# Hand-sensing indoor toy helicopter

**Who it is for**
- Children from eight, and adults buying a small gift, who want something that flies at once, with no handset and nothing to learn.
- Hold a hand beneath it and it climbs away. Take the hand away and it sinks.
- We sell it under our own brand through supermarkets and gift shops: 500,000 a year. It is a cheap product, and cost decides between options that both meet the needs.

**Flight**
- At least 7 minutes of hover on a charge, drawing no more than 3 W.
- Recharges within 60 minutes from a 5 V USB port.
- Answers a palm 250 mm below it in ordinary room light.
- Stays level in still indoor air with nobody steering, up to 2 m high. Slow turning is acceptable.

**Size and mass**
- At most 200 mm long over the body and 175 mm across the turning rotor.
- At most 135 mm high, however its moving parts lie.
- At most 30 g ready to fly.

**Safety and rough use**
- A rotor that strikes a hand or a chair must give way.
- If a rotor is blocked, the drive stops by itself within half a second.
- The off switch stops the drive even if the control electronics hang. The toy cannot fly while charging.
- Survives a fall from 2 m onto a hard floor.
- Meets EN 71, ASTM F963 and IEC 62115.

**Looks**
- Reads as a real helicopter on the shelf.
- Body colour can change between orders without new tools or paint.

**Maker**
- A contract toy factory with plastics, metalworking, electronics, printing and hand-assembly lines, and the usual nearby suppliers of castings, pressings, turned parts, wire goods, rubber, motors, cells and fasteners.

The designer's answer:

## What 25 grams asks of the air

I estimate 22 g flying mass. Adding up the pieces at walls that will fill gives nearer 25 g, so I size for 25 g, or 0.245 N.

Rotor diameter sets the power. At 157 mm the disc is 0.0194 m², the induced speed is √(0.245 / (2 × 1.2 × 0.0194)) = 2.3 m/s, and the ideal power is 0.56 W. Small blades waste about half, so I allow 1.3 W at the motor shaft and 3 W from the cell. A 120 mm rotor would need 157/120 = 1.3 times as much, about 3.9 W. That misses both the power and the flight-time targets.

The other load cases are a blocked rotor, a blade strike and the 2 m fall.

## Flying level with nobody steering

| Choice | Taken | Rejected, and why |
|---|---|---|
| Reaction torque | Two coaxial rotors turning in opposite senses | One rotor: its 3.75 mN·m needs 0.03 N at a tail 120 mm away, so a second motor, leads along the boom and yaw control |
| Drive | One motor geared to both | Two motors: a second one to buy and wire, and nothing holds their speeds equal |
| Levelling | A weighted flybar on each rotor | Gyro sensor and actuators: more cost and mass |
| Hand sensing | Pulsed infrared and a receiver | Ultrasonic pair: larger, heavier transducers |

Each flybar leads its blade holder by 40° and tilts it through two 10 mm links. The lower bar teeters ±15°, which feathers the blades ±9.6°. The upper bar teeters ±21°, which gives ±13.3°.

The stops differ because the rotors are only 33 mm apart. With both bars on their stops the weights pass 2.4 mm apart. If the lower bar also had 21°, they would overlap by 1.9 mm.

## Two directions from one pinion

The gears are module 0.3. An 8-tooth pinion drives a 72-tooth gear on the outer tube, which carries the lower rotor. The same pinion drives a 16-tooth idler, which drives a second 72-tooth gear on the inner shaft. Both rotors turn at 9:1, in opposite senses.

| | Motor | Both rotors together, after a sixth lost in the gears |
|---|---|---|
| Hover, 2,700 rpm | 0.5 mN·m | 3.75 mN·m |
| Continuous rating | 0.6 mN·m | 4.5 mN·m |
| Controller's limit | 1.3 mN·m | 9.8 mN·m |

A 7 × 16 mm coreless motor covers the hover: at 24,300 rpm it can give 2 × (1 − 24,300/50,000) = 1.0 mN·m. At 3,300 rpm lift rises to 25 × (3,300/2,700)² = 37 g. That takes 0.5 × (3,300/2,700)² = 0.75 mN·m, above the continuous rating, so climbs are short and stay below full power.

If one rotor is held, one main gear can see all 9.8 mN·m. That is 0.9 N at its teeth.

## A mast that carries lift through its gears

The outer tube is 2.0 mm with a 0.2 mm wall. It runs in two grooved brass bushes 18.9 mm apart. The 1.2 mm spring-wire shaft runs inside it in a brass liner at each end, and the upper liner ends only 6 mm below the upper rotor's plane. At a single flat the shaft still holds a 1.0 mm circle, so 9.8 N·mm gives at most 50 MPa. The upper head's second flat leaves 0.82 mm and 50 / 0.82³ = 91 MPa, against about 700 MPa that hard-drawn spring wire takes in shear. Bending of its free end in a fall still has to be worked out.

At rest the lower gear's foot stands on a step in the frame. In flight its hub bears on the upper gear's hub, which bears on the lower bush. No separate thrust parts are needed.

## Rotors that give way

Each blade swings on a post and folds about 103° either way until its root meets the holder. Spin throws it out: 0.6 g at 45 mm and 3,300 rpm pulls 3.2 N. Tip speed is then 27 m/s, so the edges are about 0.7 mm thick, in polypropylene. Each blade has its own cap and screw, so a broken one can be changed alone.

## A narrow frame under a coloured shell

Two frame halves meet in the plane of the mast, 10.4 mm wide together. Bushes, motor, board and boom are laid in from the side. The 22 mm gears pass through windows in the frame, and round cheeks on the side plates cover them. The skids are moulded with those plates.

The canopy hangs on two pegs and takes each order's colour in its pigment. A separate black windscreen snaps in, so nothing is painted. The tail carries no works. The cell sits on a sloping tray ahead of the mast to balance tail and motor.

## Materials and processes at 500,000 a year

| Pieces | Material | Process and what it asks |
|---|---|---|
| Frame, side plates, tail, braces, holders, caps, flybars | ABS | Injection moulding; walls about 1 mm, draft |
| Canopy, windscreen, blades | PP | Injection moulding; the canopy needs inside flats so that its cores can draw |
| Main gears, links | Acetal | Injection moulding; gate scars must not carry thrust |
| Pinion, idler, hubs, collar | PA6 | Injection moulding; the lower hub directly on the tube |
| Tube | 304 stainless | Cut from drawn tube, flats ground |
| Shaft | Spring steel, nickel plated | Cut from wire, flats ground |
| Bushes; liners | Brass | Turned; cut from tube |
| Board | FR4 | Etched and reflowed |
| Emitter sleeve; pads | Silicone; foam | Moulded; die-cut |

Bought parts are the motor, the cell, the infrared pair, switch, socket, pins and 13 self-tapping screws, the canopy's among them.

## Power, sensing and leads

A 120 mAh lithium cell gives 0.8 A for 7.2 minutes and keeps a fifth in reserve. The slide switch joins it either to the controller or to the charger, never both. The switch also works a second transistor in the motor's lead, which opens whatever the controller does.

The emitter and receiver hang under the nose. A black sleeve stops direct light between them. Two motor leads run down behind the motor and forward under bridges in the frame, clear of the gears. No wire turns or runs along the tail.

## Closing it without pressing on the gears

1. Build the mast with the lower head on the bench, and do all its pressing there.
2. Lay idler, pin, motor, mast, board and tail in the left half. Close it with the right half and three screws.
3. Add side plates, braces and cell, then spring the canopy on and screw it to the frame.
4. Slip the upper head on the shaft and tighten its set screw.

For service one screw comes out and the canopy springs off over its pegs, which uncovers cell and board. With pegs alone a child could do the same and pierce the cell, so the screw, behind the left peg, holds the canopy to the frame's left half. The windscreen above the cell is spot-welded at its four tabs, from inside, once it has snapped. This costs one more screw and a weld.

## Check against the brief

The model below still lacks the lower gear's lock, a lock for the upper head's set screw and more room between the rotors, which hold up its release.

| Target | Verdict |
|---|---|
| 200 mm long, 175 mm rotor | Met: 180 and 157 mm |
| 135 mm high | Met: 110 mm with bars level, 120 mm with the upper bar on its stop |
| 30 g | To be tested; estimates run from 22 to 25 g |
| 7 min, 3 W | To be tested; 0.8 × 120 mAh / 0.8 A = 7.2 min, and 0.8 A × 3.7 V = 2.96 W. If either fails, the blades must grow, for which 175 mm leaves room |
| 60 min charge | To be tested; 96 mAh at 150 mA takes 38 min, plus the taper |
| Palm at 250 mm | To be tested; set for 300 mm. A light floor answers from about 600 mm, so the controller's way of sinking further has to be worked out |
| Level flight to 2 m | To be tested |
| Rotor gives way | To be tested; blades fold both ways, but with a flybar tipped more than 11° a folding blade can meet its weight. Only a blade swinging forward does so; a struck one swings back, and its full 103° ends 149 − 103 = 46° short of the weight behind it. The flybars don't fold; if their weights, at up to 14 m/s, hurt a hand in the test, they must be made softer |
| Blocked rotor, 0.5 s | To be tested; set to trip after 0.3 s above 1.6 A |
| Switch overrides control; no flight on charge | To be tested; the circuit is laid out for both |
| 2 m fall; standards | Missed until the lower gear is locked to its shaft and the upper head's set screw against working loose; then to be tested |
| Reads as a real helicopter | To be tested on the shelf |
| Colour change | Met: new pigment in the canopy's PP, same mould |
| Low cost | Not costed |

Weak spots, to be settled before release:
- An upper blade folded more than 30° can brush a lower weight when the bars lie on opposite stops. The blade is free to swing and the blocked-rotor cut-off guards the motor, but the rotors must move further apart; 135 − 120 = 15 mm of height is free.
- At the limits of both tolerances the lower gear grips its shaft by only 0.002 mm. The flat carries torque, but pull-off needs a test. A gear that slips off lets the upper rotor fly away spinning, so the gear must be moulded on over a groove in the shaft, at the cost of laying each shaft in the mould. A groove that leaves 0.8 mm would see 50 / 0.8³ = 98 MPa, or about 200 MPa with the notch, against the wire's 700 MPa. The groove's place and the mould that holds the shaft true to the teeth have to be worked out.
- Nothing trims a difference in drag between the rotors, so the body may turn slowly. If it turns fast, the lower blades' pitch must change in their mould.
- The board's 1.5 A resettable fuse holds only about 1.15 A when warm, and a full-power climb would draw 1.2 A. The controller shortens its pulses so that climbs draw 1.0 A, which still lifts about 37 × 1.0/1.2 = 31 g; a limit on the current itself would keep a blocked rotor from reaching its 1.6 A trip.
- One 1.2 mm set screw in nylon holds the upper head. If it fails the head can fly off, so the shaft has a second flat, out to its end, and the hub's bore one to match, which take the torque and leave the screw only the lift. The grip of both with the rotor blocked needs a test, and the screw needs a lock against working loose, which isn't in the model yet.

design.py (build123d, millimetres) builds the pieces and their assembly, and ends with product, the parts list, where each made piece names the folder of its shop programs. Its other words: bodies: what moves as one, the first standing still; joins: how the copies of a body hold; joints: a tree, each at 0 in the pose drawn; holds_by: the pair that keeps a setting, or hand, or load; stops: copies that meet at the end of a range; loops: pins that close a linkage; couples: gears, screws, belts and cables; cables: drawn only; order: each copy with the way it comes from, and how far; show: about six seconds of the product at work; in_place: wound, tied or threaded where it sits; yearly: how many are made in a year; spec: the ratings, loads, sizes and flows of such a product; drives: what moves each axis; balances: it walks, flies, swims or balances; tolerances: datums, sizes and fits that matter, by piece. Part 1 of 2:

FILE: design.py
"""Hand-sensor toy helicopter: two coaxial rotors with flybars, one motor, an infrared sensor under the nose.
The mast is the z axis and the nose points to +x."""
import functools
import math

from build123d import *


# ---- Mast
SHAFT_D, SHAFT_Z, SHAFT_CHAMFER = 1.2, (16.0, 100.0), 0.2  # hard-drawn spring wire
TUBE_D, TUBE_BORE, TUBE_Z = 2.0, 1.6, (20.0, 86.0)  # 2 x 0.2 hard-drawn capillary tube
LINER_BORE, LINER_L = 1.3, 4.0  # the shaft runs in an oiled brass liner at each end of the tube
SHAFT_PRESS, TUBE_PRESS, COLLAR_PRESS, FINE_PRESS, PIN_PRESS = 0.045, 0.06, 0.07, 0.02, 0.01  # on the diameter
BORE_BAND, PIN_SEAT_BAND = (-0.035, 0.03), (-0.035, 0.035)  # on the press bores of gears and collar, and on the seats of the flybars' pins
STOCK_BAND = (-0.013, 0.013)  # on the outside of the drawn wire and tube, as they are sold
SHAFT_FLAT, SHAFT_FLATS = 0.4, [(SHAFT_Z[0], 19.3), (97.0, 99.0)]  # from the axis; from and to, for the gear and the set screw
SHAFT_CUT, KEY_Z = 0.42, 95.0  # from the axis, and the start, of the flat that turns the upper hub, opposite its set screw
TUBE_FLAT, TUBE_FLATS = 0.92, [(TUBE_Z[0], 22.6), (62.0, 66.0)]  # the same for gear and hub
STEP_Z, THRUST_PLAY = 15.0, 0.05  # the mast stands on the frame's step by the hubs of its gears, which alone set its end play
STEP_HOLE_D = 1.4  # room in the step for the gate's scar on the lower gear's foot
COLLAR_D, COLLAR_H, COLLAR_FLANGE, COLLAR_Z = 2.9, 4.0, (4.0, 0.6), 45.6  # clear of the roof, it only takes knocks; pressed up to a spacer under the hub
BUSH_BORE, BUSH_WAIST, BUSH_FLANGE_D, BUSH_FLANGE_T, BUSH_GAP, BUSH_LEAD = 2.08, 2.8, 3.8, 0.5, 1.1, 0.2
BUSH_Z = (23.8, 42.7)

# ---- Gear train, 9:1 to each rotor
MODULE, PRESSURE_ANGLE, SHIFT, IDLER_SHIFT, DEDENDUM, BACKLASH = 0.3, 20, 0.3, 0.1, 1.45, 0.08
PINION_TEETH, IDLER_TEETH, GEAR_TEETH = 8, 16, 72
MOTOR_X = -MODULE * (PINION_TEETH + GEAR_TEETH) / 2
IDLER_TO_MAST, IDLER_TO_MOTOR = 13.12, 3.71
IDLER_X = (IDLER_TO_MAST**2 + MOTOR_X**2 - IDLER_TO_MOTOR**2) / (2 * MOTOR_X)
IDLER_Y = math.sqrt(IDLER_TO_MAST**2 - IDLER_X**2)
GEAR_FACE, GEAR_WEB, GEAR_RIM_R, GEAR_HUB_D, GEAR_HUB_H, GEAR_SPOKES, SPOKE_W = 1.5, 0.9, 9.6, 3.8, 3.2, 6, 1.0
UPPER_GEAR_Z, LOWER_GEAR_Z, UPPER_HUB_PROUD, GEAR_FOOT_D = 21.65, 17.25, 0.2, 2.0
GEAR_THRUST_Z = UPPER_GEAR_Z + GEAR_FACE / 2 + UPPER_HUB_PROUD - GEAR_HUB_H
PINION_Z, PINION_H, PINION_BORE = 18.8, 4.1, 0.75
IDLER_Z, IDLER_FACE, IDLER_H, IDLER_NECK_D, IDLER_FOOT = 15.9, 4.3, 7.0, 2.8, 0.2
GATE_WELL = (1.4, 0.5)  # width and depth, in the end of the idler's neck
IDLER_SEAT_Z = IDLER_Z - IDLER_FOOT - 0.15
TROUGH_W, TROUGH_D, TROUGH_NECK_D = 4.0, 5.9, 3.2
PIN_D, PIN_L, PIN_Z, PIN_BLOCK_W, PIN_TONGUE_W = 1.0, 10, 13.95, 4.0, 1.8  # ISO 2338
MOTOR_D, MOTOR_L, MOTOR_Z, MOTOR_SHAFT_D, MOTOR_SHAFT_L = 7, 16, 24.3, 0.8, 8  # 716 coreless can
MOTOR_PAD, MOTOR_PAD_Z = (6, 4, 1), 33.8  # foam tape, squeezed by 30 %

# ---- Rotor heads; each has its origin on the holder's feathering axis, which is its x axis
LOWER_Z, UPPER_Z, LINK_L = 59.0, 92.0, 10.0
PHASE = 40  # flybar to holder, in plan
HUB_D, HUB_FOOT, HUB_FOOT_D, HUB_FOOT_H, LOWER_HUB_TOP, UPPER_HUB_TOP = 3.3, -4.2, 3.7, 1.2, 12.9, 12.5
EYE_Z, EYE_D, EYE_OUT, HUB_SCREW_L, HUB_SLIP = 6.0, 3.6, 2.7, 2.5, 0.04  # the boss of the upper hub's set screw
HUB_WAIST_D, HUB_WAIST_H = 3.55, 4.2  # the lower holder's stop
HOLDER_STUB_D, STUB_OUT, STUB_PLAY = 1.5, 2.9, 0.2
TEETER_PIN_D, TEETER_PIN_L, TEETER_PIN_IN, TEETER_PLAY, TEETER_BOSS_D = 0.8, 2, 1.0, 0.05, 2.0  # its knurled half passes the flybar's bore and is pressed home in the hub
HOLDER_H, JAW_T, HOLDER_HALF_W, HOLDER_END_W, HOLDER_HALF_L, BLOCK_HALF_L = 3.9, 1.05, 3.4, 2.6, 15.4, 7.6
HOLDER_HOLE = (3.8, 4.7)
PIVOT_X, POST_D, HOLDER_SCREW_X, HOLDER_SCREW_SEAT = 12.0, 2.0, 5.4, 1.0  # posts, caps and their screws
PIVOT_RIM_D, PIVOT_RIM_H = 4.2, 0.35
STUD_R, BALL_D, NECK_D, ARM_D = 8.0, 1.8, 1.1, 1.9
CUP_D, CUP_MOUTH, CUP_BACK, SOCKET_D, STEM_D, STEM_Z = 3.3, 0.55, 1.6, 1.86, 1.3, 0.3  # the sockets
MOUTH_D, MOUTH_SHIFT, MOUTH_LEAD = 1.72, 0.05, 0.2  # shifted toward the stem, so that the free outer jaw has the catch
CUP_SLIT = (1.0, 0.8)  # width and top; it lets the socket spring over its ball
FLYBAR_R, ROD_D, WEIGHT_D, WEIGHT_SIDE, WEIGHT_H, WEIGHT_EDGE = 40.0, 1.7, 8.0, 3.8, 5.0, 0.7
RING_HALF_L, RING_HALF_W, RING_T, RING_HOLE_W = 6.0, 3.3, 2.6, 4.0
LOOP_H, LOOP_W = 8.0, 1.7
# With both flybars on their stops, the lower weights pass 2.4 under the upper ones and 3 under the spread upper blades.
LOWER_TEETER, UPPER_TEETER = 15, 21  # the stops

# ---- Blades; origin on the pivot
BLADE_L, ROOT_R, ROOT_T, ROOT_L, PIVOT_HOLE_D = 66.5, 3.6, 1.6, 10.0, 2.25
SHOULDER_X, BLADE_RISE, BLADE_DROOP = 4.4, 2.4, 3.3
BLADE_CAMBER = [(-1, 0.0, 0.72), (8, -1.55, 0.75), (18, -6.6, 0.85)]  # behind the leading edge, top face, thickness; no knife edge
BLADE_PLAN = [(SHOULDER_X, ROOT_R), (64.5, 2.6), (BLADE_L, -6.1), (13.6, -13.2), (9.8, -3.9), (SHOULDER_X, -ROOT_R)]

# ---- Pose
LOWER_AZIMUTH, UPPER_AZIMUTH, LOWER_TILT, UPPER_TILT = 46, -24, LOWER_TEETER, 4.5
LOWER_FOLDS, UPPER_FOLDS = (-76, -75), (-78, -78)

# ---- Frame halves and side plates, drawn in (x, z) with their third axis pointing outward
WALL, DRAFT, PLAY = 1.0, 1, 0.1  # the thinnest wall that ABS fills here; the play of a moulded fit
FRAME_HALF_W, FLOOR_Z, ROOF_Z, MOTOR_ROOF_Z, FRONT_X = 5.2, 12.8, 45.3, 42.0, 17.0
# The frame's shoulder slopes on into the nose. It is the cell's tray, and ends in a foot that stops the canopy's belly short of the board
TRAY_TOP, TRAY_SLOPE, TRAY_DECK, BUMPER_H = (5, 27), 15, (7.0, 24.8), 4.0  # the deck from and to, down the slope; a bumper stands at its end
FOOT_X, FOOT_Z, FOOT_T, FOOT_HALF_W = 37.5, 12.85, 1.2, 3.0
TRAY_WEB = [(FRONT_X, 15.9), (22, 16.7), (33, 16.7), (FOOT_X, 15.4), (FOOT_X, TRAY_TOP[1] - (FOOT_X - TRAY_TOP[0]) * math.tan(math.radians(TRAY_SLOPE)))]
TRAY_WINDOW = [(17.6, 17.8), (24.6, 18.5), (24.6, 19.9), (17.6, 21.8)]
REAR_BOSS, REAR_R, FRONT_POST, LOCATING_PEG, REST_POST = (-25.8, 32.4), 4.2, (14.0, 22.0), (-21.4, 30.4), (-14.5, 14.4)
FRAME_OUTLINE = [(5, ROOF_Z), (-7.8, ROOF_Z), (-10, 43.5), (-10, MOTOR_ROOF_Z), (-17, MOTOR_ROOF_Z), (-24.5, 36.6), (-30, 36.6), (-30, 28.2), (-20, 28.2),
                 (-18.6, 26.5), (-18.6, FLOOR_Z), (FRONT_X, FLOOR_Z), *TRAY_WEB, TRAY_TOP]
FRAME_SCREWS = [(-5, 34), (-20.8, 36.9), (14.3, 17.9)]
FRAME_DOWELS, DOWEL_D = [(-6.5, 43), (27.4, 18.7)], 1.0
FRAME_WINDOWS = [(-16.0, 11.2, IDLER_SEAT_Z, 23.1), (-2.6, 3.6, 28.6, 35.2), (-6.8, -1.6, 36.6, 40.4)]  # x from, to, z from, to
LEFT_VENT, RIGHT_VENT = (-16.2, -8.2, 37.6, 40.3), (-14.4, -8.0, 33.0, 36.0)  # the same; they let the downwash cross the motor
LEAD_WAY, LEAD_WAY_HALF_W, BRIDGE_X, STEP_HALF_L = (-10.5, 4.4), 3.3, (-7.5, -5.5), 2.0  # an opening in the floor for the motor's leads
AIR_WAYS = [(-7.6, -3.2, 22.8, 24.8), (-19.0, -17.0, 15.0, 22.8), (-25.6, -20.6, 27.8, 29.6)]  # x from, to, z from, to: gaps in deck and rim for the motor's cooling air
FRAME_SLOTS = [(-11.5, 30.0, 8.6, 1.4), (-13.2, 27.6, 4.6, 1.2), (-19.2, 32.8, 2.8, 2.4)]
RIB_T, CRADLE_Z, MOTOR_STOP_X, LEAD_X = 1.0, (26.2, 36.8), (-11.2, -9.2), -16.95
PEG, PEG_D, PEG_OUT, PEG_POST_D, PEG_POST_OUT = (0.9, 37.4), 1.8, 16.8, 3.0, 13.5
CANOPY_SCREW, CANOPY_SCREW_L, CANOPY_POST_OUT, CANOPY_SEAT, CANOPY_SEAT_D = (-9.5, 35.6), 5, 12.4, 13.9, 3.3  # on the left only; its post ends just inside the skin
SCREW_D, PILOT_D, CLEAR_D, HEAD_ROOM, BOSS_D = 1.2, 0.95, 1.3, 2.5, 3.0
FRAME_SCREW_L, PLATE_SCREW_L, HOLDER_SCREW_L = 8, 4, 3.5  # each engages two diameters or more
PLATE_OUT, PLATE_T, BULGE_R, BULGE_TOP, REAR_SEAT = 9.3, 0.9, 14.2, 26.4, 8.3
PLATE_OUTLINE = [(16.8, FLOOR_Z), (16.8, 24), (11, BULGE_TOP), (-16, BULGE_TOP), (-19.3, 29.8), (-24.6, 34.6), (-28.8, 34.0), (-18.6, FLOOR_Z)]
PLATE_SLOTS = [(-17.0, 19.5, 6.4, 1.3), (-21.1, 26.0, 3.0, 1.2), (-23.1, 28.4, 1.5, 1.4), (5.2, 16.8, 7.4, 2.2)]
PLATE_WINDOWS = [(-2.0, 20.4, 2.8, 5.0, 1.1), (-9.3, 18.2, 4.2, 8.4, 0.4), (6.8, 23.4, 6.6, 4.0, 0.4)]
LUG_X, LUG_H = (4.6, 9.4), 1.4  # on the left cheek only
SKID_Y, SKID_D, SLEEVE_D, SLEEVE_L, SKID_HEEL, SKID_BEND, SKID_TOE = 17.5, 1.8, 2.4, 5.8, -19.6, 27.8, (31.8, 4.0)
SKID_Z = SLEEVE_D / 2
LEGS = [(14.1, 17.0), (-14.4, -11.7)]  # x at the top and at the skid
LEG_TOP_W, LEG_FOOT_W, LEG_T, LEG_KNEE_Y = 4.8, 3.2, 1.1, 11.6

# ---- Tail
BOOM_D, BOOM_Z, BOOM_END, BOOM_TIP, PADDLE_R, PADDLE_T, PADDLE_HOLE = 3.0, 33.6, -100.5, -111.0, 2.9, 2.0, 3.1  # the paddle between the frame halves
BOOM_NECK_X, BOOM_NECK_D = (-87.5, -96.5), 2.5  # it tapers behind the tailplane, and ends in a collar at the fin
FIN_T = 1.0
FIN_OUTLINE = [(-100.2, 34.0), (-111.2, 42.2), (-116.7, 42.2), (-113.5, 33.8), (-123.2, 6.6), (-119.0, 6.4)]
FIN_WINDOW = [(-107.5, 28.5), (-112.5, 28.5), (-116.0, 15.8)]
PLANE_ROOT, PLANE_TIP, PLANE_HALF_SPAN, PLANE_DROOP, PLANE_PEG_X, PLANE_PEG_D = (-75.8, -86.8), (-83.4, -89.8), 13.0, 1.6, -81.5, 1.2
PLANE_SEAT, PLANE_TOP = 1.1, 2.2  # above the boom's axis
BRACE_FOOT, BRACE_HEAD, BRACE_D, BRACE_PIN_D, BRACE_LUG_HALF_W = (-17.8, 16.0), (-77.0, 33.2), 1.3, 1.1, 1.6
BRACE_CUFF_D, BRACE_CUFF_L = 1.7, 5.0

# ---- Canopy. Rows: x, keel z, then (y, z) of knee, shoulder, brow, neck and deck, then crown z
SKIN_T, SCREEN_STEP = 0.7, 0.3  # the wall
SHOULDER_LIFT, CORE_FLIP, CHEEK_FOOT = 0.6, -2.5, 14
CHEEK_FLATS = [([(CORE_FLIP, 14.45), (-17, 15.0)], 28, -1), ([(CORE_FLIP, 13.8), (7, 12.3)], 15, 1.5)]  # line, height and draft in the cores' leaning axes
CANOPY_ROWS = [
    (-28, 33.0, 10.0, 35.0, 8.7, 43.0, 8.1, 45.5, 7.1, 47.6, 5.0, 49.6, 51.0),
    (-21, 31.0, 11.8, 33.0, 10.3, 42.6, 9.6, 45.2, 8.5, 47.5, 6.0, 49.8, 51.4),
    (-14, 28.0, 13.5, 30.0, 11.9, 41.0, 11.2, 44.2, 10.1, 47.2, 7.2, 50.0, 52.0),
    (-6, 24.0, 15.2, 26.0, 13.6, 38.8, 12.8, 42.4, 11.5, 45.4, 9.6, 49.4, 53.0),
    (0, 21.0, 15.8, 23.0, 14.7, 37.4, 13.5, 41.4, 10.9, 44.0, 8.6, 48.6, 52.8),
    (5, 17.0, 15.6, 19.0, 15.3, 36.6, 13.6, 40.7, 10.0, 43.0, 6.9, 47.4, 51.4),
    (10, 12.5, 14.1, 14.5, 15.5, 35.6, 13.6, 40.0, 9.3, 42.2, 5.2, 45.4, 48.2),
    (13, 10.0, 12.8, 12.0, 15.5, 34.4, 13.4, 39.1, 9.0, 41.4, 4.6, 43.3, 45.0),
    (16, 8.6, 11.8, 10.6, 15.4, 33.0, 13.3, 38.0, 8.9, 40.5, 4.5, 42.1, 42.9),
    (22, 8.4, 11.0, 10.4, 15.0, 29.9, 12.9, 35.4, 8.7, 38.5, 4.5, 40.1, 40.6),
    (28, 8.6, 10.3, 10.6, 14.3, 26.5, 12.5, 32.3, 8.6, 35.9, 4.5, 37.7, 38.2),
    (34, 11.3, 9.8, 13.4, 13.3, 23.3, 11.7, 29.0, 8.2, 32.9, 4.3, 34.9, 35.5),
    (39, 11.9, 8.7, 13.5, 12.1, 22.0, 10.6, 27.0, 7.5, 30.3, 3.9, 32.1, 32.7),
    (45, 12.3, 6.8, 13.7, 10.0, 21.3, 8.7, 24.9, 6.2, 27.1, 3.2, 28.4, 28.8),
    (49, 13.0, 5.3, 14.2, 7.7, 20.6, 6.8, 23.1, 4.8, 24.6, 2.4, 25.5, 25.8),
    (52.5, 14.0, 3.7, 14.9, 5.1, 19.2, 4.4, 20.8, 3.1, 21.8, 1.6, 22.4, 22.6),
    (55.5, 15.2, 2.0, 15.7, 2.4, 17.5, 2.1, 18.3, 1.5, 18.8, 0.8, 19.1, 19.2),
    (57, 16.0, 0.7, 16.2, 0.8, 16.8, 0.7, 17.1, 0.5, 17.3, 0.3, 17.4, 17.45),
]
CANOPY_EDGE = [(30.8, 13.2), (28.0, 11.1), (16.9, 11.9), (16.4, 15.2), (12.0, 19.7), (6.0, 24.3), (-0.5, 28.2), (-7, 31.5), (-14, 34.4), (-21.5, 36.8), (-26.8, 38.2)]
CANOPY_TOP = [(-26.8, 41.7), (-0.4, 42.0), (-0.4, 43.2), (-4.8, 47.3), (16, 46.6)]
SCREEN_RIM = [(10.2, 37.0), (23.6, 30.5), (34.4, 24.0), (40, 22.8), (46, 22.2), (60, 22.0)]
SCREEN_BROW = (40, 43.2)
TONGUE = [(18, 8.9), (33.2, 2.8)]
# The windscreen's flange laps under the brow and the tongue, and two tabs a side reach down inside the rim
LAP_INSET, BROW_LAP, TAB_DROP = SKIN_T + 0.02, [(12.5, 36.6), (19.5, 37.9), (19.5, 40.4), (12.5, 39.0)], 1.6
TONGUE_LAP = [(27.5, 1.6), (17, 6.8), (17, 10.3), (34.2, 3.6)]
SCREEN_TABS = [[(27, 12.8), (31, 12.2)], [(41, 9.8), (45, 8.3)]]  # their inner faces, in plan
SIDE_VENT = [(21.4, 29.4), (18.6, 31.7), (8.2, 36.2), (13.8, 31.6)]
ROOF_VENT, CORE_LEAN = [(15.6, 3.0, 42.8), (24.4, 2.4, 39.6)], 25
SKIRT_PANEL = [(34.2, 17.2), (15, 16.6), (15, 9), (27.2, 9)]
STREAK = [(12.4, 32.0), (7.0, 36.4), (0.9, 38.6), (0.9, 35.9)]
COWL_LIP = [(-0.5, 45.9), (5.8, 45.4), (8.2, 43.9), (7.6, 43.2), (2.8, 42.9), (2.8, 42.2), (8.2, 42.4), (9.4, 44.0), (6.2, 46.2), (-0.5, 46.6)]
CHIN = [(50.5, 14.0), (44.6, 10.4), (35.5, 11.2), (35.5, 12.6), (44, 12.9)]
RELIEF, CHIN_HALF_W, PEG_RING_D = 0.35, 2.2, 4.0

# ---- Board, cell and the parts that hang under the board
BOARD_Z, BOARD_T, BOARD_X, BOARD_HALF_W, TAIL_HALF_W, EAR_X, EAR_OUT = FLOOR_Z + WALL + 0.1, 0.8, (2.6, 34.2), 7.4, 4.1, (12.4, 15.6), 5.4
CELL, CELL_AT, TAPE, TAPE_CORNER = (20, 17, 6), 13.4, (12, 9, 1), 1  # 601720 pouch, so far down the tray that the helicopter balances on its mast
EMITTER_AT, RECEIVER_AT, SWITCH_AT, SOCKET_AT = (29.8, -4.2), (28.1, 3.2), (20.6, 0), (6.6, 0)
EMITTER, EMITTER_FLANGE, RECEIVER_BODY, RECEIVER_H = (2.9, 4.6), (3.2, 0.8), (6.95, 5.0, 2.8), 4.8  # TSAL4400 and TSOP382
SLEEVE, SLEEVE_BORE, SOCKET_PITCH, SOCKET_ROW = (4.8, 4.8), 2.65, 1.25, 0.3
CELL_PADS, MOTOR_PADS = [(32.6, 2.4), (32.6, 5.0)], [(7.9, -2.7), (5.7, -2.7)]
SWITCH_BODY, SWITCH_KNOB_H, SWITCH_TRAVEL, SWITCH_PITCH = (3.7, 8.6, 3.5), 2.0, 2.0, 2.5  # SS12D00G2

LOW = (Align.CENTER, Align.CENTER, Align.MIN)


def polar(r, degrees):
    return r * math.cos(math.radians(degrees)), r * math.sin(math.radians(degrees))


def flat(points, radius=0):
    """A polygon whose corners are rounded by radius, or by {corner's number: radius}."""
    area = sum(a[0] * b[1] - a[1] * b[0] for a, b in zip(points, points[1:] + points[:1]))
    face = Face(Wire.make_polygon(points if area > 0 else points[::-1]))
    for k, r in (radius if isinstance(radius, dict) else dict.fromkeys(range(len(points)), radius)).items():
        if r:
            face = face.fillet_2d(r, [face.vertices().sort_by_distance((*points[k], 0))[0]])
    return face


def both_sides(half):
    return half + [(x, -y) for x, y in half[::-1]]


def rod(a, b, d, d_end=None):
    """A round bar or a cone from a to b."""
    way = Vector(b) - Vector(a)
    plane = Plane(Vector(a), z_dir=way)
    return Solid.make_cone(d / 2, d_end / 2, way.length, plane) if d_end else Solid.make_cylinder(d / 2, way.length, plane)


def post(at, z0, z1, d):
    """A drafted boss or hole along z that is d across at z0."""
    return rod((*at, z0), (*at, z1), d, d - 2 * abs(z1 - z0) * math.tan(math.radians(DRAFT)))


def ball(at, d):
    return Solid.make_sphere(d / 2).moved(Location(at))


def across(face, half=30):
    """A side view (x, z) drawn out across the helicopter."""
    return Solid.extrude(Plane.XZ.offset(half) * face, (0, 2 * half, 0))


def upright(face, z0, z1):
    return Solid.extrude(face.moved(Location((0, 0, z0))), (0, 0, z1 - z0))


def turned(profile):
    """A body of revolution about z from (radius, z) points."""
    return Solid.revolve(Plane.XZ * flat(profile), 360, Axis.Z)


def ground_off(flat_at, z0, z1):
    """What a flat on the +x side takes from a shaft along z."""
    return Solid.make_box(2, 4, z1 - z0, Plane((flat_at, -2, z0)))


# ---------------------------------------------------------------- Canopy


def even_rows(rows, count=36):
    """Rows at even steps, on curves that pass through the given ones and never overshoot them."""
    steps = [math.hypot(b[0] - a[0], b[4] - a[4], b[-1] - a[-1]) for a, b in zip(rows, rows[1:])]
    rates = [[(v - u) / h for u, v in zip(a, b)] for a, b, h in zip(rows, rows[1:], steps)]
    slopes = [rates[0], *([2 * p * q / (p + q) if p * q > 0 else 0 for p, q in zip(a, b)] for a, b in zip(rates, rates[1:])), rates[-1]]
    out = []
    for i in range(count):
        s, k = i * sum(steps) / (count - 1), 0
        while k < len(steps) - 1 and s > steps[k]:
            s, k = s - steps[k], k + 1
        t, h = s / steps[k], steps[k]
        out.append([(1 + 2 * t) * (1 - t) ** 2 * a + t * (1 - t) ** 2 * h * p + t * t * (3 - 2 * t) * b + t * t * (t - 1) * h * q for a, b, p, q in zip(rows[k], rows[k + 1], slopes[k], slopes[k + 1])])
    return out


@functools.cache
def canopy_body(inset=0.0, lift=0.0):
    """The fuselage as one solid, with its surface moved inward by inset, and its shoulder upward by lift."""
    rows = even_rows(CANOPY_ROWS)
    halves = [[Vector(r[0], y, z) for y, z in [(0, r[1]), (r[2] / 2, (3 * r[1] + r[3]) / 4), *zip(r[2:12:2], r[3:12:2]), (0, r[12])]] for r in rows]
    other = lambda p: Vector(p.X, -p.Y, p.Z)
    sections = []
    for i, half in enumerate(halves):
        if half[3].Y < 4 * inset:
            break
        ring, moved = [other(half[1]), *half, other(half[-2])], []
        for j, p in enumerate(half):
            come, go = (p - ring[j]).normalized(), (ring[j + 2] - p).normalized()
            along = come if j == 3 else (come + go).normalized()
            normal = Vector(0, along.Z, -along.Y)
            step = halves[min(i + 1, len(rows) - 1)][j] - halves[max(i - 1, 0)][j]
            moved.append(p - normal * (inset * math.hypot(1, step.dot(normal) / step.X) / (along.dot(come) if j == 2 else 1)))
        moved[3] += Vector(0, 0, lift)
        lean = (moved[3] - moved[2]).normalized() * (moved[4] - moved[3]).length
        top = moved[3:] + [other(p) for p in moved[6:2:-1]]
        bottom = [other(p) for p in moved[2:0:-1]] + moved[:3]
        sections.append(Wire([Edge.make_spline(top, [lean, -other(lean)], parameters=list(range(9)), scale=False), Edge.make_line(top[-1], bottom[0]),
                              Edge.make_spline(bottom, parameters=list(range(5))), Edge.make_line(bottom[-1], top[0])]))
    return Solid.make_loft(sections)


def screen_opening(play=0.0):
    """The room of the windscreen: above the rim, ahead of the brow, and round the roof's tongue."""
    corner, brow = SCREEN_RIM[0], SCREEN_BROW
    tip = (corner[0] + 5 * play, corner[1] + 5 * play * (SCREEN_RIM[1][1] - corner[1]) / (SCREEN_RIM[1][0] - corner[0]))
    wedge = across(flat([tip, *SCREEN_RIM[1:], (SCREEN_RIM[-1][0], brow[1]), (brow[0], brow[1] - 3 * play)], {2: 6}))
    return wedge.cut(upright(flat(both_sides([(x + play, y + play) for x, y in TONGUE]), {1: 0.6, 2: 0.6}), 33, 50))


def canopy_outline():
    """The canopy's side view."""
    with BuildSketch() as side:
        with BuildLine():
            Polyline(*CANOPY_EDGE[:4])
            Spline(*CANOPY_EDGE[3:])
            Polyline(CANOPY_EDGE[-1], *CANOPY_TOP, (60, CANOPY_TOP[-1][1]), (60, 9), (36, 9), (34.6, 12.9), CANOPY_EDGE[0])
        make_face()
        for corner, radius in ((CANOPY_EDGE[1], 1.5), (CANOPY_EDGE[-1], 1.4), (CANOPY_TOP[0], 1.2), (CANOPY_TOP[1], 0.55), (CANOPY_TOP[2], 0.55), (CANOPY_TOP[3], 0.4)):
            fillet(side.vertices().sort_by_distance((*corner, 0))[0], radius)
    return side.sketch.face()


@functools.cache
def canopy_skin():
    """The canopy before it is hollowed: the fuselage with its raised panels, trimmed to its edges."""
    with BuildSketch() as panels:
        add([flat(SKIRT_PANEL), flat(STREAK), flat(COWL_LIP, {1: 2, 2: 0.4, 7: 1, 8: 2.5})])
        with Locations(PEG):
            Circle(PEG_RING_D / 2)
    with BuildPart() as skin:
        add(canopy_body())
        for face in panels.faces():
            add(canopy_body(-RELIEF) & across(face))
        add(across(flat(CHIN, {1: 1.5}), CHIN_HALF_W))
        # A flat seat for the screw's head
        screw_at = lambda out: (CANOPY_SCREW[0], out, CANOPY_SCREW[1])
        add(rod(screw_at(10), screw_at(CANOPY_SEAT), CANOPY_SEAT_D + 0.15, CANOPY_SEAT_D))
        add(across(canopy_outline()), mode=Mode.INTERSECT)
        add(screen_opening(), mode=Mode.SUBTRACT)
        add(across(flat(SIDE_VENT, {0: 0.2, 2: 0.15})), mode=Mode.SUBTRACT)
        add(rod((PEG[0], -30, PEG[1]), (PEG[0], 30, PEG[1]), PEG_D + 0.2), mode=Mode.SUBTRACT)
        add(rod(screw_at(10), screw_at(20), CLEAR_D + 2 * PLAY), mode=Mode.SUBTRACT)
    return skin.part


def roof_vent():
    """It leans forward, as the core that forms it is drawn."""
    lean = math.tan(math.radians(CORE_LEAN))
    return Solid.extrude(flat(both_sides([(x - (z - 36) * lean, y) for x, y, z in ROOF_VENT]), 0.4).moved(Location((0, 0, 36))), (10 * lean, 0, 10))


def canopy_room():
    """The inside. Its shoulder lies above the windscreen's rim; two drafted flats on each cheek let one core out downward and one upward."""
    flats = []
    for line, height, angle in CHEEK_FLATS:
        plan = flat([*line, (line[1][0], 20), (line[0][0], 20)]).moved(Location((0, 0, CHEEK_FOOT)))
        flats.append(Rot(0, CORE_LEAN, 0) * Solid.extrude(plan, (0, height * math.tan(math.radians(angle)), height)))
    return canopy_body(SKIN_T, SHOULDER_LIFT).cut(*flats, *(pad.mirror(Plane.XZ) for pad in flats))


def make_canopy():
    with BuildPart() as canopy:
        add(canopy_skin())
        add(canopy_room(), mode=Mode.SUBTRACT)
        add(roof_vent(), mode=Mode.SUBTRACT)
    return canopy.part


def screen_skin():
    return canopy_body(SCREEN_STEP) & screen_opening(PLAY)


@functools.cache
def screen_laps():
    """The flange under the canopy's roof, and the tabs inside its rim."""
    outer, inner = canopy_body(LAP_INSET, SHOULDER_LIFT), canopy_body(LAP_INSET + SKIN_T, SHOULDER_LIFT)
    vent_side = TONGUE_LAP[1]
    brow = across(flat(BROW_LAP)).cut(upright(flat(both_sides([(0, vent_side[1] + 0.2), (30, vent_side[1] + 0.2)])), 30, 50))
    band = upright(flat(both_sides(TONGUE_LAP)), 32.5, 45).fuse(brow)
    under_tabs = across(flat([*((x, z - TAB_DROP) for x, z in SCREEN_RIM), (SCREEN_RIM[-1][0], 50), (SCREEN_RIM[0][0], 50)]))
    tabs = [outer & (upright(flat([*((x, side * y) for x, y in face), (face[1][0], side * 20), (face[0][0], side * 20)]), 15, 40) & under_tabs) for face in SCREEN_TABS for side in (-1, 1)]
    return [(outer & band).cut(inner), *tabs]


def make_windscreen():
    with BuildPart() as screen:
        add(screen_skin())
        add(canopy_body(SCREEN_STEP + SKIN_T), mode=Mode.SUBTRACT)
        add(screen_laps())
    return screen.part


# ---------------------------------------------------------------- Frame


def rib(x0, x1, z, t=RIB_T):
    """A shelf that stands on the inside of a frame half's wall, t thick at its free edge."""
    more = (FRAME_HALF_W - WALL / 2) * math.tan(math.radians(DRAFT / 2))
    edge = lambda grow, up: Wire.make_polygon([(x0 - grow, z - t / 2 - grow, up), (x1 + grow, z - t / 2 - grow, up), (x1 + grow, z + t / 2 + grow, up), (x0 - grow, z + t / 2 + grow, up)])
    return Solid.make_loft([edge(0, 0), edge(more, FRAME_HALF_W - WALL / 2)], ruled=True)


def on_tray(along, above=0):
    """The (x, z) of a point so far down the tray's slope, and so far above it."""
    down, up = polar(along, -TRAY_SLOPE), polar(above, 90 - TRAY_SLOPE)
    return TRAY_TOP[0] + down[0] + up[0], TRAY_TOP[1] + down[1] + up[1]


def frame_shell(inset, depth):
    """The drafted outside of a frame half, or the room in it."""
    with BuildPart() as shell:
        with BuildSketch():
            add(flat(FRAME_OUTLINE, {0: 1.5, 1: 1.5, 4: 2, 6: REAR_R - 0.1, 7: REAR_R - 0.1, 10: 1.4}))
            if inset:
                offset(amount=-inset, kind=Kind.INTERSECTION)
        extrude(amount=depth)
        draft(shell.faces() - shell.faces().filter_by(Axis.Z), Plane.XY, DRAFT)
    return shell.part


def frame_half(left):
    """What the two halves share, with the parting at z = 0. The left one takes the screws' heads and the idler's pin."""
    inner, root = FRAME_HALF_W - WALL, FRAME_HALF_W - WALL / 2
    with BuildPart() as half:
        add(frame_shell(0, FRAME_HALF_W))
        add(frame_shell(WALL, inner), mode=Mode.SUBTRACT)
        # Under the canopy the rim is left off, but for the cell's tray
        start, end = TRAY_DECK
        round_deck = [on_tray(end + 0.1, 1), on_tray(end + 0.1, -WALL - 0.3), on_tray(start, -WALL - 0.3), on_tray(start, 1)]
        extrude(flat([(BOARD_X[0] + 1.6, 11), (FOOT_X - WALL, 11), (FOOT_X - WALL, 20), *round_deck, (10, 41.2), (3, 41.2)]), inner, taper=DRAFT, mode=Mode.SUBTRACT)
        with BuildSketch():
            add(flat([on_tray(end - FOOT_T, -0.5), on_tray(end, -0.5), on_tray(end, BUMPER_H), on_tray(end - FOOT_T, BUMPER_H)]))
            with Locations((FOOT_X - FOOT_T, FOOT_Z)):
                Rectangle(FOOT_T, TRAY_WEB[2][1] - FOOT_Z, align=Align.MIN)
        extrude(amount=FOOT_HALF_W, taper=DRAFT / 2)
        # Deck, upper bearing shelf, the mast's step, lip that holds the board down, and the bridge that keeps the leads off the gears
        add([rib(-18.2, 3.6, BUSH_Z[0]), rib(-3.2, 4.6, BUSH_Z[1]), rib(-STEP_HALF_L, STEP_HALF_L, STEP_Z - 0.9, 1.8),
             rib(1.2, BOARD_X[0] + 0.8, BOARD_Z + BOARD_T + PLAY + WALL / 2, WALL), rib(*BRIDGE_X, STEP_Z - 0.9, 1.8)])
        # The motor's cradle, and the stop above its end cap
        add([rib(MOTOR_X - 4.5, MOTOR_X + 4.5, z) for z in CRADLE_Z] + [rib(*MOTOR_STOP_X, MOTOR_Z + MOTOR_L + PLAY + RIB_T / 2)])
        add([post(at, root, 0, (CLEAR_D if left else PILOT_D) + 2 * WALL + 0.15) for at in FRAME_SCREWS] + [post(at, root, 0, DOWEL_D + (2.2 if left else 1)) for at in FRAME_DOWELS])
        add([post(REAR_BOSS, root, PADDLE_T / 2 + 0.03, PADDLE_HOLE + 1), post(REAR_BOSS, root, 0, PADDLE_HOLE + 0.05)])
        # Outside: posts for the canopy and the side plate
        add([post(PEG, root, PEG_POST_OUT, PEG_POST_D), post(PEG, PEG_POST_OUT, PEG_OUT - 0.4, PEG_D), rod((*PEG, PEG_OUT - 0.4), (*PEG, PEG_OUT), PEG_D - 0.1, PEG_D - 0.7)])
        add([post(REAR_BOSS, root, REAR_SEAT - PLATE_T, BOSS_D + 0.2), post(FRONT_POST, root, PLATE_OUT - PLATE_T, BOSS_D)])
        add([post(at, root, PLATE_OUT - PLATE_T, 2.2) for at in (LOCATING_PEG, REST_POST)] + [post(LOCATING_PEG, PLATE_OUT - PLATE_T, PLATE_OUT - 0.2, DOWEL_D)])
        with BuildSketch(Plane.XY.offset(inner)):
            add([flat([(x0, z0), (x1, z0), (x1, z1), (x0, z1)], 0.6) for x0, x1, z0, z1 in (*FRAME_WINDOWS, LEFT_VENT if left else RIGHT_VENT)] + [flat(TRAY_WINDOW, 0.6)])
            for x, z, long, high in FRAME_SLOTS:
                with Locations((x, z)):
                    SlotOverall(long, high)
            with Locations((sum(EAR_X) / 2, BOARD_Z - 0.03)):
                Rectangle(EAR_X[1] - EAR_X[0] + 3 * PLAY, BOARD_T + 2 * PLAY, align=LOW[1:])
        extrude(amount=WALL, mode=Mode.SUBTRACT)
        # Half-round seats on the parting: mast, bushes, motor, its shaft and boom; and the hole in the mast's step
        add([rod((0, ROOF_Z - 1.2, 0), (0, ROOF_Z + 1, 0), TUBE_D + 0.5), rod((MOTOR_X, MOTOR_Z + 0.2, 0), (MOTOR_X, MOTOR_Z + MOTOR_L - 1, 0), MOTOR_D + 0.04),
             rod((MOTOR_X, MOTOR_Z - 2, 0), (MOTOR_X, MOTOR_Z + 0.2, 0), 2.4), rod((-31, BOOM_Z, 0), (-28, BOOM_Z, 0), BOOM_D),
             *(rod((0, z - 1, 0), (0, z + 1, 0), BUSH_WAIST) for z in BUSH_Z), rod((0, FLOOR_Z, 0), (0, STEP_Z + 0.5, 0), STEP_HOLE_D)], mode=Mode.SUBTRACT)
        with Locations((sum(LEAD_WAY) / 2, FLOOR_Z, 0)):
            Box(LEAD_WAY[1] - LEAD_WAY[0], 2 * (BOARD_Z - FLOOR_Z), 2 * LEAD_WAY_HALF_W, mode=Mode.SUBTRACT)
        for x0, x1, z0, z1 in AIR_WAYS:
            extrude(flat([(x0, z0), (x1, z0), (x1, z1), (x0, z1)]), inner - PLAY, taper=DRAFT, mode=Mode.SUBTRACT)
        with Locations((LEAD_X, MOTOR_Z - 0.6, 0)):
            Box(1, 2, 2 * LEAD_WAY_HALF_W, mode=Mode.SUBTRACT)
        with Locations(*((x, MOTOR_ROOF_Z - WALL / 2, 0) for x in (MOTOR_X - 0.2, MOTOR_X - 2.8))):
            Cylinder(0.8, 1.4, rotation=(90, 0, 0), mode=Mode.SUBTRACT)
        add([rod((*at, 0), (*at, PLATE_OUT), PILOT_D) for at in (REAR_BOSS, FRONT_POST)], mode=Mode.SUBTRACT)
        add([post(at, 0, FRAME_HALF_W, CLEAR_D + 0.15) if left else rod((*at, 0), (*at, FRAME_HALF_W), PILOT_D) for at in FRAME_SCREWS], mode=Mode.SUBTRACT)
        if left:
            add([rod((*at, 0), (*at, 3.3), DOWEL_D + PLAY) for at in FRAME_DOWELS], mode=Mode.SUBTRACT)
            # Outside: the post for the canopy's screw
            add(post(CANOPY_SCREW, root, CANOPY_POST_OUT, PEG_POST_D))
            add(rod((*CANOPY_SCREW, CANOPY_SEAT - CANOPY_SCREW_L - 0.4), (*CANOPY_SCREW, CANOPY_SEAT), PILOT_D), mode=Mode.SUBTRACT)
            # The idler's pin goes in through a notch in the floor, and stands in a block and in the deck
            block = lambda z0, z1: Solid.make_box(PIN_BLOCK_W, z1 - z0, root - IDLER_Y + 1.5, Plane((IDLER_X - PIN_BLOCK_W / 2, z0, IDLER_Y - 1.5)))
            add([block(FLOOR_Z + 0.3, IDLER_SEAT_Z), block(BUSH_Z[0], CRADLE_Z[0]).cut(rod((MOTOR_X, BUSH_Z[0], 0), (MOTOR_X, CRADLE_Z[0], 0), MOTOR_D + 0.1))])
            add(idler_trough(RIB_T, RIB_T))
            add(idler_trough(0), mode=Mode.SUBTRACT)
            add([pin_tongue(PLAY), idler_pin_hole()], mode=Mode.SUBTRACT)
        else:
            add(pin_tongue(0).mirror(Plane.XY))
            add([rod((*at, 0), (*at, -1.3), DOWEL_D) for at in FRAME_DOWELS] + [rod((*at, -1.3), (*at, -1.6), DOWEL_D, DOWEL_D - 0.4) for at in FRAME_DOWELS])
    return half.part


def idler_trough(wall, ends=0):
    """The idler lies in it, within 0.2 of its axis, until the pin is in. Without a wall: its hollow."""
    at = lambda z: (IDLER_X, z, IDLER_Y)
    shoulder = IDLER_Z + IDLER_FACE + 0.3 + wall
    barrel = rod(at(IDLER_SEAT_Z - ends), at(shoulder), TROUGH_D + 2 * wall).fuse(rod(at(shoulder), at(FRAME_WINDOWS[0][3] + ends), TROUGH_NECK_D + 2 * wall))
    return barrel & Solid.make_box(TROUGH_W, 40, 10, Plane((IDLER_X - TROUGH_W / 2, 0, FRAME_HALF_W - WALL / 2)))


def idler_pin_hole(below=0.5):
    """With its lead-in."""
    r, mouth, top = (PIN_D - PIN_PRESS) / 2, PIN_Z + PLAY, PIN_Z + PIN_L + 0.05
    hole = turned([(0, FLOOR_Z - below), (r + 0.25, FLOOR_Z - below), (r + 0.25, mouth + 0.05), (r, mouth + 0.35), (r, top), (0, top)])
    return hole.moved(Location((IDLER_X, 0, IDLER_Y), (-90, 0, 0)))


def pin_tongue(play):
    """A strip of the right half's floor that reaches under the idler's pin; with play, its notch in the left half."""
    half_w, foot = PIN_TONGUE_W / 2 + play, FLOOR_Z - 5 * play
    strip = flat([(IDLER_X - half_w, foot), (IDLER_X + half_w, foot), (IDLER_X + half_w, PIN_Z + play), (IDLER_X - half_w, PIN_Z + play)])
    return Solid.extrude_taper(strip, (0, 0, IDLER_Y + PIN_D / 2 + 3 * play), DRAFT * 0.6)


def other_hand(part, about=Plane.XY):
    with BuildPart() as twin:
        add(part)
        mirror(about=about, mode=Mode.REPLACE)
    return twin.part


def make_frame_right():
    return frame_half(False)


def make_frame_left():
    return other_hand(frame_half(True))


def leg_view(top_x, foot_x):
    """A skid's leg from the side."""
    return flat([(top_x - LEG_TOP_W / 2, FLOOR_Z + 1.3), (top_x - LEG_TOP_W / 2, FLOOR_Z), (foot_x - LEG_FOOT_W / 2, SKID_Z), (foot_x + LEG_FOOT_W / 2, SKID_Z),
                 (top_x + LEG_TOP_W / 2, FLOOR_Z), (top_x + LEG_TOP_W / 2, FLOOR_Z + 1.3)])


def leg_side(face_off):
    """All that lies inboard of a leg's outer face (face_off > 0) or of its inner face (face_off < 0)."""
    knee = (FLOOR_Z + 0.4 + face_off, LEG_KNEE_Y + 0.65 * face_off)
    view = flat([(SKID_Z, 0), (SKID_Z, SKID_Y + 1.1 * face_off), knee, (knee[0] + 0.3, PLATE_OUT - PLATE_T), (knee[0] + 0.3, 0)], {2: 1.2 + face_off})
    return Solid.extrude(Plane.YZ.offset(-30) * view, (60, 0, 0))


def bulge(r, z0=FLOOR_Z, z1=BULGE_TOP):
    """The round cheek over the gears."""
    return rod((0, z0, 0), (0, z1, 0), 2 * r) & upright(flat([(-20, 0), (20, 0), (20, 40), (-20, 40)]), PLATE_OUT - PLATE_T, 20)


def cheek_lug(r):
    """Where the left cheek reaches below the plate."""
    return bulge(r, FLOOR_Z - LUG_H, FLOOR_Z) & Solid.make_box(LUG_X[1] - LUG_X[0], 40, 40, Plane((LUG_X[0], 0, 0)))


def side_plate(left):
    inner = PLATE_OUT - PLATE_T
    with BuildPart() as plate:
        with BuildSketch(Plane.XY.offset(inner)):
            add(flat(PLATE_OUTLINE, {1: 1.5, 3: 2, 5: 2, 6: 1.9}))
        extrude(amount=PLATE_T)
        add(bulge(BULGE_R))
        if left:
            add(cheek_lug(BULGE_R))
        add(bulge(BULGE_R - PLATE_T, FLOOR_Z - 2 * LUG_H, BULGE_TOP + 1), mode=Mode.SUBTRACT)
        add([rod((*REAR_BOSS, REAR_SEAT - PLATE_T), (*REAR_BOSS, PLATE_OUT), 4.3), rod((*BRACE_FOOT, inner - 0.8), (*BRACE_FOOT, inner), 2.6)])
        for leg in LEGS:
            add((upright(leg_view(*leg), inner, 20) & leg_side(LEG_T / 2)).cut(leg_side(-LEG_T / 2)))
            add(rod((leg[1] - SLEEVE_L / 2, SKID_Z, SKID_Y), (leg[1] + SLEEVE_L / 2, SKID_Z, SKID_Y), SLEEVE_D))
        with BuildLine(Plane.XY.offset(SKID_Y)) as runner:
            FilletPolyline((SKID_HEEL, SKID_Z), (SKID_BEND, SKID_Z), SKID_TOE, radius=2.5)
        with BuildSketch(Plane((SKID_HEEL, SKID_Z, SKID_Y), z_dir=(1, 0, 0))):
            Circle(SKID_D / 2)
        sweep(path=runner.line)
        for end in ((SKID_HEEL, SKID_Z), SKID_TOE):
            fillet(plate.faces().sort_by_distance((*end, SKID_Y))[0].edges(), 0.7)
        with BuildSketch(Plane.XY.offset(inner)):
            for x, z, long, high in PLATE_SLOTS:
                with Locations((x, z)):
                    SlotOverall(long, high)
            for x, z, wide, high, r in PLATE_WINDOWS:
                with Locations((x, z)):
                    RectangleRounded(wide, high, r)
        extrude(amount=BULGE_R, mode=Mode.SUBTRACT)
        add([rod((*at, 5), (*at, 12), d) for at, d in ((REAR_BOSS, CLEAR_D), (FRONT_POST, CLEAR_D), (LOCATING_PEG, DOWEL_D + 1.5 * PLAY), (BRACE_FOOT, BRACE_PIN_D + PLAY))], mode=Mode.SUBTRACT)
        add(rod((*REAR_BOSS, REAR_SEAT), (*REAR_BOSS, 12), 2.9), mode=Mode.SUBTRACT)
    return plate.part


def make_side_plate_right():
    return side_plate(False)


def make_side_plate_left():
    return other_hand(side_plate(True))


# ---------------------------------------------------------------- Tail


def make_tail_boom():
    """Boom and fin, drawn in (x, z) like the frame."""
    with BuildPart() as tail:
        taper, collar = ((x, BOOM_Z, 0) for x in BOOM_NECK_X)
        add([rod((-28.4, BOOM_Z, 0), taper, BOOM_D), rod(taper, collar, BOOM_D, BOOM_NECK_D), rod(collar, (BOOM_END, BOOM_Z, 0), BOOM_D)])
        add([rod((BOOM_END, BOOM_Z, 0), (BOOM_TIP + 0.9, BOOM_Z, 0), BOOM_D, 1.9), ball((BOOM_TIP + 0.95, BOOM_Z, 0), 1.85)])
        with BuildSketch():
            with Locations(REAR_BOSS):
                Circle(PADDLE_R)
                Circle(PADDLE_HOLE / 2, mode=Mode.SUBTRACT)
        extrude(amount=PADDLE_T / 2, both=True)
        with BuildSketch():
            add(flat(FIN_OUTLINE, {1: 1.5, 2: 1.0, 3: 1.5, 4: 0.6, 5: 0.6}))
            add(flat(FIN_WINDOW, 0.25), mode=Mode.SUBTRACT)
        extrude(amount=FIN_T / 2, both=True)
        add(rod((*BRACE_HEAD, -BRACE_LUG_HALF_W), (*BRACE_HEAD, BRACE_LUG_HALF_W), 2.6))
        add(rod((*BRACE_HEAD, -3), (*BRACE_HEAD, 3), BRACE_PIN_D + PLAY), mode=Mode.SUBTRACT)
        with Locations((sum(PLANE_ROOT) / 2, BOOM_Z + PLANE_SEAT + 0.5, 0)):
            Box(PLANE_ROOT[0] - PLANE_ROOT[1] + 0.2, 1, BOOM_D, mode=Mode.SUBTRACT)
        add(rod((PLANE_PEG_X, BOOM_Z, 0), (PLANE_PEG_X, BOOM_Z + PLANE_TOP, 0), PLANE_PEG_D))
    return tail.part

def under_tailplane(depth):
    """All that lies so far below the tailplane's top face, which droops toward the tips."""
    top, fall = PLANE_TOP - depth, PLANE_DROOP * 25 / PLANE_HALF_SPAN
    return Solid.extrude(Plane.YZ.offset(-20) * flat([(-25, top - fall), (0, top), (25, top - fall), (25, -15), (-25, -15)], {1: 12 - depth}), (40, 0, 0))


def make_tailplane():
    """Origin on the boom's axis, under the peg."""
    lead, trail = ([x - PLANE_PEG_X for x in pair] for pair in zip(PLANE_ROOT, PLANE_TIP))
    plan = [(lead[0], 0), (lead[1], PLANE_HALF_SPAN), (trail[1], PLANE_HALF_SPAN), (trail[0], 0), (trail[1], -PLANE_HALF_SPAN), (lead[1], -PLANE_HALF_SPAN)]
    with BuildPart() as plane:
        extrude(flat(plan, {0: 2, 1: 1.5, 2: 0.6, 4: 0.6, 5: 1.5}), 4, both=True)
        add(under_tailplane(0), mode=Mode.INTERSECT)
        add(under_tailplane(WALL), mode=Mode.SUBTRACT)
        with Locations((-1.2, 0, 0.2)):
            Box(6, BOOM_D + 2 * WALL, 1.2, align=LOW)
        add(rod((-10, 0, 0), (10, 0, 0), BOOM_D + PLAY) & Solid.make_box(20, 4, 4, Plane((-10, -2, PLANE_SEAT - 4))), mode=Mode.SUBTRACT)
        Cylinder((PLANE_PEG_D + PLAY) / 2, 6, mode=Mode.SUBTRACT)
    return plane.part


BRACE_L = math.dist(BRACE_FOOT, BRACE_HEAD)


def make_brace():
    """Along x from the foot's pin, with y pointing outward. Turned over, it serves the other side."""
    foot, head = (0, PLATE_OUT + 1.0, 0), (BRACE_L, BRACE_LUG_HALF_W + 0.73, 0)
    with BuildPart() as brace:
        for x, seat, d, high, pin in ((0, PLATE_OUT, 3.2, 1.8, 1.7), (BRACE_L, BRACE_LUG_HALF_W, 2.0, 1.7, 1.5)):
            add(rod((x, seat, 0), (x, seat + high, 0), d))
            chamfer(brace.faces().sort_by_distance((x, seat + high, 0))[0].edges(), 0.15)
            add([rod((x, seat, 0), (x, seat - pin + 0.25, 0), BRACE_PIN_D), rod((x, seat - pin + 0.25, 0), (x, seat - pin, 0), BRACE_PIN_D, BRACE_PIN_D - 0.4)])
        back = (Vector(foot) - Vector(head)).normalized()
        add([rod(foot, head, BRACE_D), rod(Vector(head) + back * 0.85, Vector(head) + back * BRACE_CUFF_L, BRACE_D + 0.05, BRACE_CUFF_D)])
    return brace.part


# ---------------------------------------------------------------- Drive


def tooth_ring(teeth, shift, thinning, addendum=1.0):
    """An involute wheel's outline, with a tooth on +x."""
    alpha, r = math.radians(PRESSURE_ANGLE), MODULE * teeth / 2
    base, tip, root = r * math.cos(alpha), r + MODULE * (addendum + shift), r - MODULE * (DEDENDUM - shift)
    involute = lambda a: math.tan(a) - a
    half = lambda q: math.degrees((MODULE * (math.pi / 2 + 2 * shift * math.tan(alpha)) - thinning) / (2 * r) + involute(alpha) - involute(math.acos(min(1, base / q))))
    start, pitch, edges = max(base, root), 360 / teeth, []
    radii = (start, (start + tip) / 2, tip)
    for k in range(teeth):
        rise, fall = ([polar(q, k * pitch + side * half(q)) for q in radii] for side in (-1, 1))
        foot, next_foot = polar(root, k * pitch + half(start)), polar(root, (k + 1) * pitch - half(start))
        if root < base:
            edges += [Edge.make_line(polar(root, k * pitch - half(start)), rise[0]), Edge.make_line(fall[0], foot)]
        edges += [Edge.make_three_point_arc(*rise), Edge.make_line(rise[2], fall[2]), Edge.make_three_point_arc(*fall[::-1]), Edge.make_line(foot, next_foot)]
    return Face(Wire(edges))


def main_gear(hub_z, teeth_turn=0):
    """A spoked wheel with its origin in the middle of the teeth, and a solid hub between the two heights."""
    with BuildPart() as gear:
        extrude(tooth_ring(GEAR_TEETH, -SHIFT, BACKLASH).rotate(Axis.Z, teeth_turn), GEAR_FACE / 2, both=True)
        Cylinder(GEAR_RIM_R, GEAR_FACE, mode=Mode.SUBTRACT)
        with PolarLocations(GEAR_RIM_R / 2 + 0.5, GEAR_SPOKES):
            Box(GEAR_RIM_R - 0.5, SPOKE_W, GEAR_WEB)
        add(rod((0, 0, hub_z[0]), (0, 0, hub_z[1]), GEAR_HUB_D))
    return gear.part


def gear_seat(bore, flat_at, floor, mouth):
    """A press seat with a flat and a lead-in. The shaft is pressed home on its floor."""
    r = bore / 2
    return turned([(0, floor), (r, floor), (r, mouth - 0.3), (r + 0.2, mouth), (0, mouth)]).cut(ground_off(flat_at, floor, mouth - 0.3))


def make_tube_gear():
    """The shaft passes clear through the floor of its seat."""
    bottom, top = GEAR_THRUST_Z - UPPER_GEAR_Z, GEAR_FACE / 2 + UPPER_HUB_PROUD
    with BuildPart() as gear:
        add(main_gear((bottom, top)))
        add(gear_seat(TUBE_D - TUBE_PRESS, TUBE_FLAT, TUBE_Z[0] - UPPER_GEAR_Z, top), mode=Mode.SUBTRACT)
        Cylinder(SHAFT_D / 2 + 0.15, 10, mode=Mode.SUBTRACT)
        chamfer(gear.faces().sort_by(Axis.Z)[0].inner_wires().edges(), 0.2)
    return gear.part


def make_shaft_gear():
    """Its foot stands on the frame's step, and its hub carries the tube's gear. The flat faces a gap of the teeth."""
    foot, floor, top = (z - LOWER_GEAR_Z for z in (STEP_Z, SHAFT_Z[0], GEAR_THRUST_Z - THRUST_PLAY))
    with BuildPart() as gear:
        add(main_gear((floor, top), 180 / GEAR_TEETH))
        add(post((0, 0), floor, foot, GEAR_FOOT_D))
        add(gear_seat(SHAFT_D - SHAFT_PRESS, SHAFT_FLAT, floor, top), mode=Mode.SUBTRACT)
    return gear.part


def make_pinion():
    """The motor's shaft enters at z = 0. A ground core pin forms the bore."""
    with BuildPart() as pinion:
        extrude(tooth_ring(PINION_TEETH, SHIFT, 0), PINION_H, dir=(0, 0, 1))
        Cylinder(PINION_BORE / 2, 3 * PINION_H, mode=Mode.SUBTRACT)
        chamfer(pinion.faces().sort_by(Axis.Z)[0].inner_wires().edges(), 0.15)
    return pinion.part


def make_idler():
    """Its foot keeps the teeth off the frame, and bears only its own weight. A well sinks the gate's scar below the end of its neck."""
    with BuildPart() as idler:
        extrude(tooth_ring(IDLER_TEETH, IDLER_SHIFT, BACKLASH, 1.05), IDLER_FACE, dir=(0, 0, 1))
        add([post((0, 0), IDLER_FACE, IDLER_H, IDLER_NECK_D), post((0, 0), 0, -IDLER_FOOT, IDLER_NECK_D)])
        Cylinder(PIN_D / 2 + 0.06, 3 * IDLER_H, mode=Mode.SUBTRACT)
        chamfer(idler.faces().sort_by(Axis.Z)[0].inner_wires().edges(), 0.3)
        with Locations((IDLER_NECK_D / 2, 0, IDLER_H - GATE_WELL[1])):
            Box(IDLER_NECK_D, *GATE_WELL, align=LOW, mode=Mode.SUBTRACT)
    return idler.part


def make_shaft():
    with BuildPart() as shaft:
        Cylinder(SHAFT_D / 2, SHAFT_Z[1] - SHAFT_Z[0], align=LOW)
        chamfer(shaft.edges().filter_by(GeomType.CIRCLE), SHAFT_CHAMFER)
        add([ground_off(SHAFT_FLAT, z0 - SHAFT_Z[0], z1 - SHAFT_Z[0]) for z0, z1 in SHAFT_FLATS], mode=Mode.SUBTRACT)
        add(Rot(0, 0, 180) * ground_off(SHAFT_CUT, KEY_Z - SHAFT_Z[0], SHAFT_Z[1] - SHAFT_Z[0]), mode=Mode.SUBTRACT)
    return shaft.part


def make_tube():
    with BuildPart() as tube:
        with BuildSketch():
            Circle(TUBE_D / 2)
            Circle(TUBE_BORE / 2, mode=Mode.SUBTRACT)
        extrude(amount=TUBE_Z[1] - TUBE_Z[0])
        add([ground_off(TUBE_FLAT, z0 - TUBE_Z[0], z1 - TUBE_Z[0]) for z0, z1 in TUBE_FLATS], mode=Mode.SUBTRACT)
    return tube.part


def make_liner():
    """Pushed in flush; the tube's end is then rolled tight on it."""
    with BuildPart() as liner:
        with BuildSketch():
            Circle(TUBE_BORE / 2)
            Circle(LINER_BORE / 2, mode=Mode.SUBTRACT)
        extrude(amount=LINER_L)
    return liner.part


def make_bush():
    """Chamfers lead its groove onto the frame's shelf, and the tube into its top."""
    with BuildPart() as bush:
        Cylinder(BUSH_FLANGE_D / 2, BUSH_GAP + 2 * BUSH_FLANGE_T)
        with BuildSketch():
            Circle(BUSH_FLANGE_D)
            Circle(BUSH_WAIST / 2, mode=Mode.SUBTRACT)
        extrude(amount=BUSH_GAP / 2, both=True, mode=Mode.SUBTRACT)
        chamfer(bush.edges().filter_by(GeomType.CIRCLE).group_by(SortBy.RADIUS)[-1].sort_by(Axis.Z)[1:3], BUSH_LEAD)
        Cylinder(BUSH_BORE / 2, 5, mode=Mode.SUBTRACT)
        chamfer(bush.faces().sort_by(Axis.Z)[-1].inner_wires().edges(), BUSH_LEAD)
    return bush.part


def make_collar():
    with BuildPart() as collar:
        Cylinder(COLLAR_FLANGE[0] / 2, COLLAR_FLANGE[1], align=LOW)
        add(post((0, 0), COLLAR_FLANGE[1], COLLAR_H, COLLAR_D + 0.06))
        Cylinder((TUBE_D - COLLAR_PRESS) / 2, 3 * COLLAR_H, mode=Mode.SUBTRACT)
        chamfer(collar.edges().filter_by(GeomType.CIRCLE).group_by(Axis.Z)[-1].sort_by(SortBy.RADIUS)[0], 0.2)
    return collar.part


# ---------------------------------------------------------------- Rotor heads


def upper_hub_bore():
    """A slip fit on the shaft's end, on which the hub stops. Its flat, on the +y side, takes the torque."""
    r, top = (SHAFT_D + HUB_SLIP) / 2, SHAFT_Z[1] - UPPER_Z
    bore = turned([(0, HUB_FOOT - 0.5), (r + 0.3, HUB_FOOT - 0.5), (r + 0.3, HUB_FOOT), (r + 0.07, HUB_FOOT + 0.4), (r, top - 5), (r, top), (0, top)])
    return bore.cut(Rot(0, 0, 90) * ground_off(SHAFT_CUT + HUB_SLIP / 2, KEY_Z - UPPER_Z + 0.2, top + 1))


def teeter_pin_seat(side, floor):
    r, face = (TEETER_PIN_D - FINE_PRESS) / 2, (RING_HOLE_W - PLAY) / 2
    return turned([(0, floor), (r, floor), (r, face - 0.1), (r + 0.1, face), (0, face)]).moved(Location((0, 0, LINK_L), (-90 * side, 0, 0)))
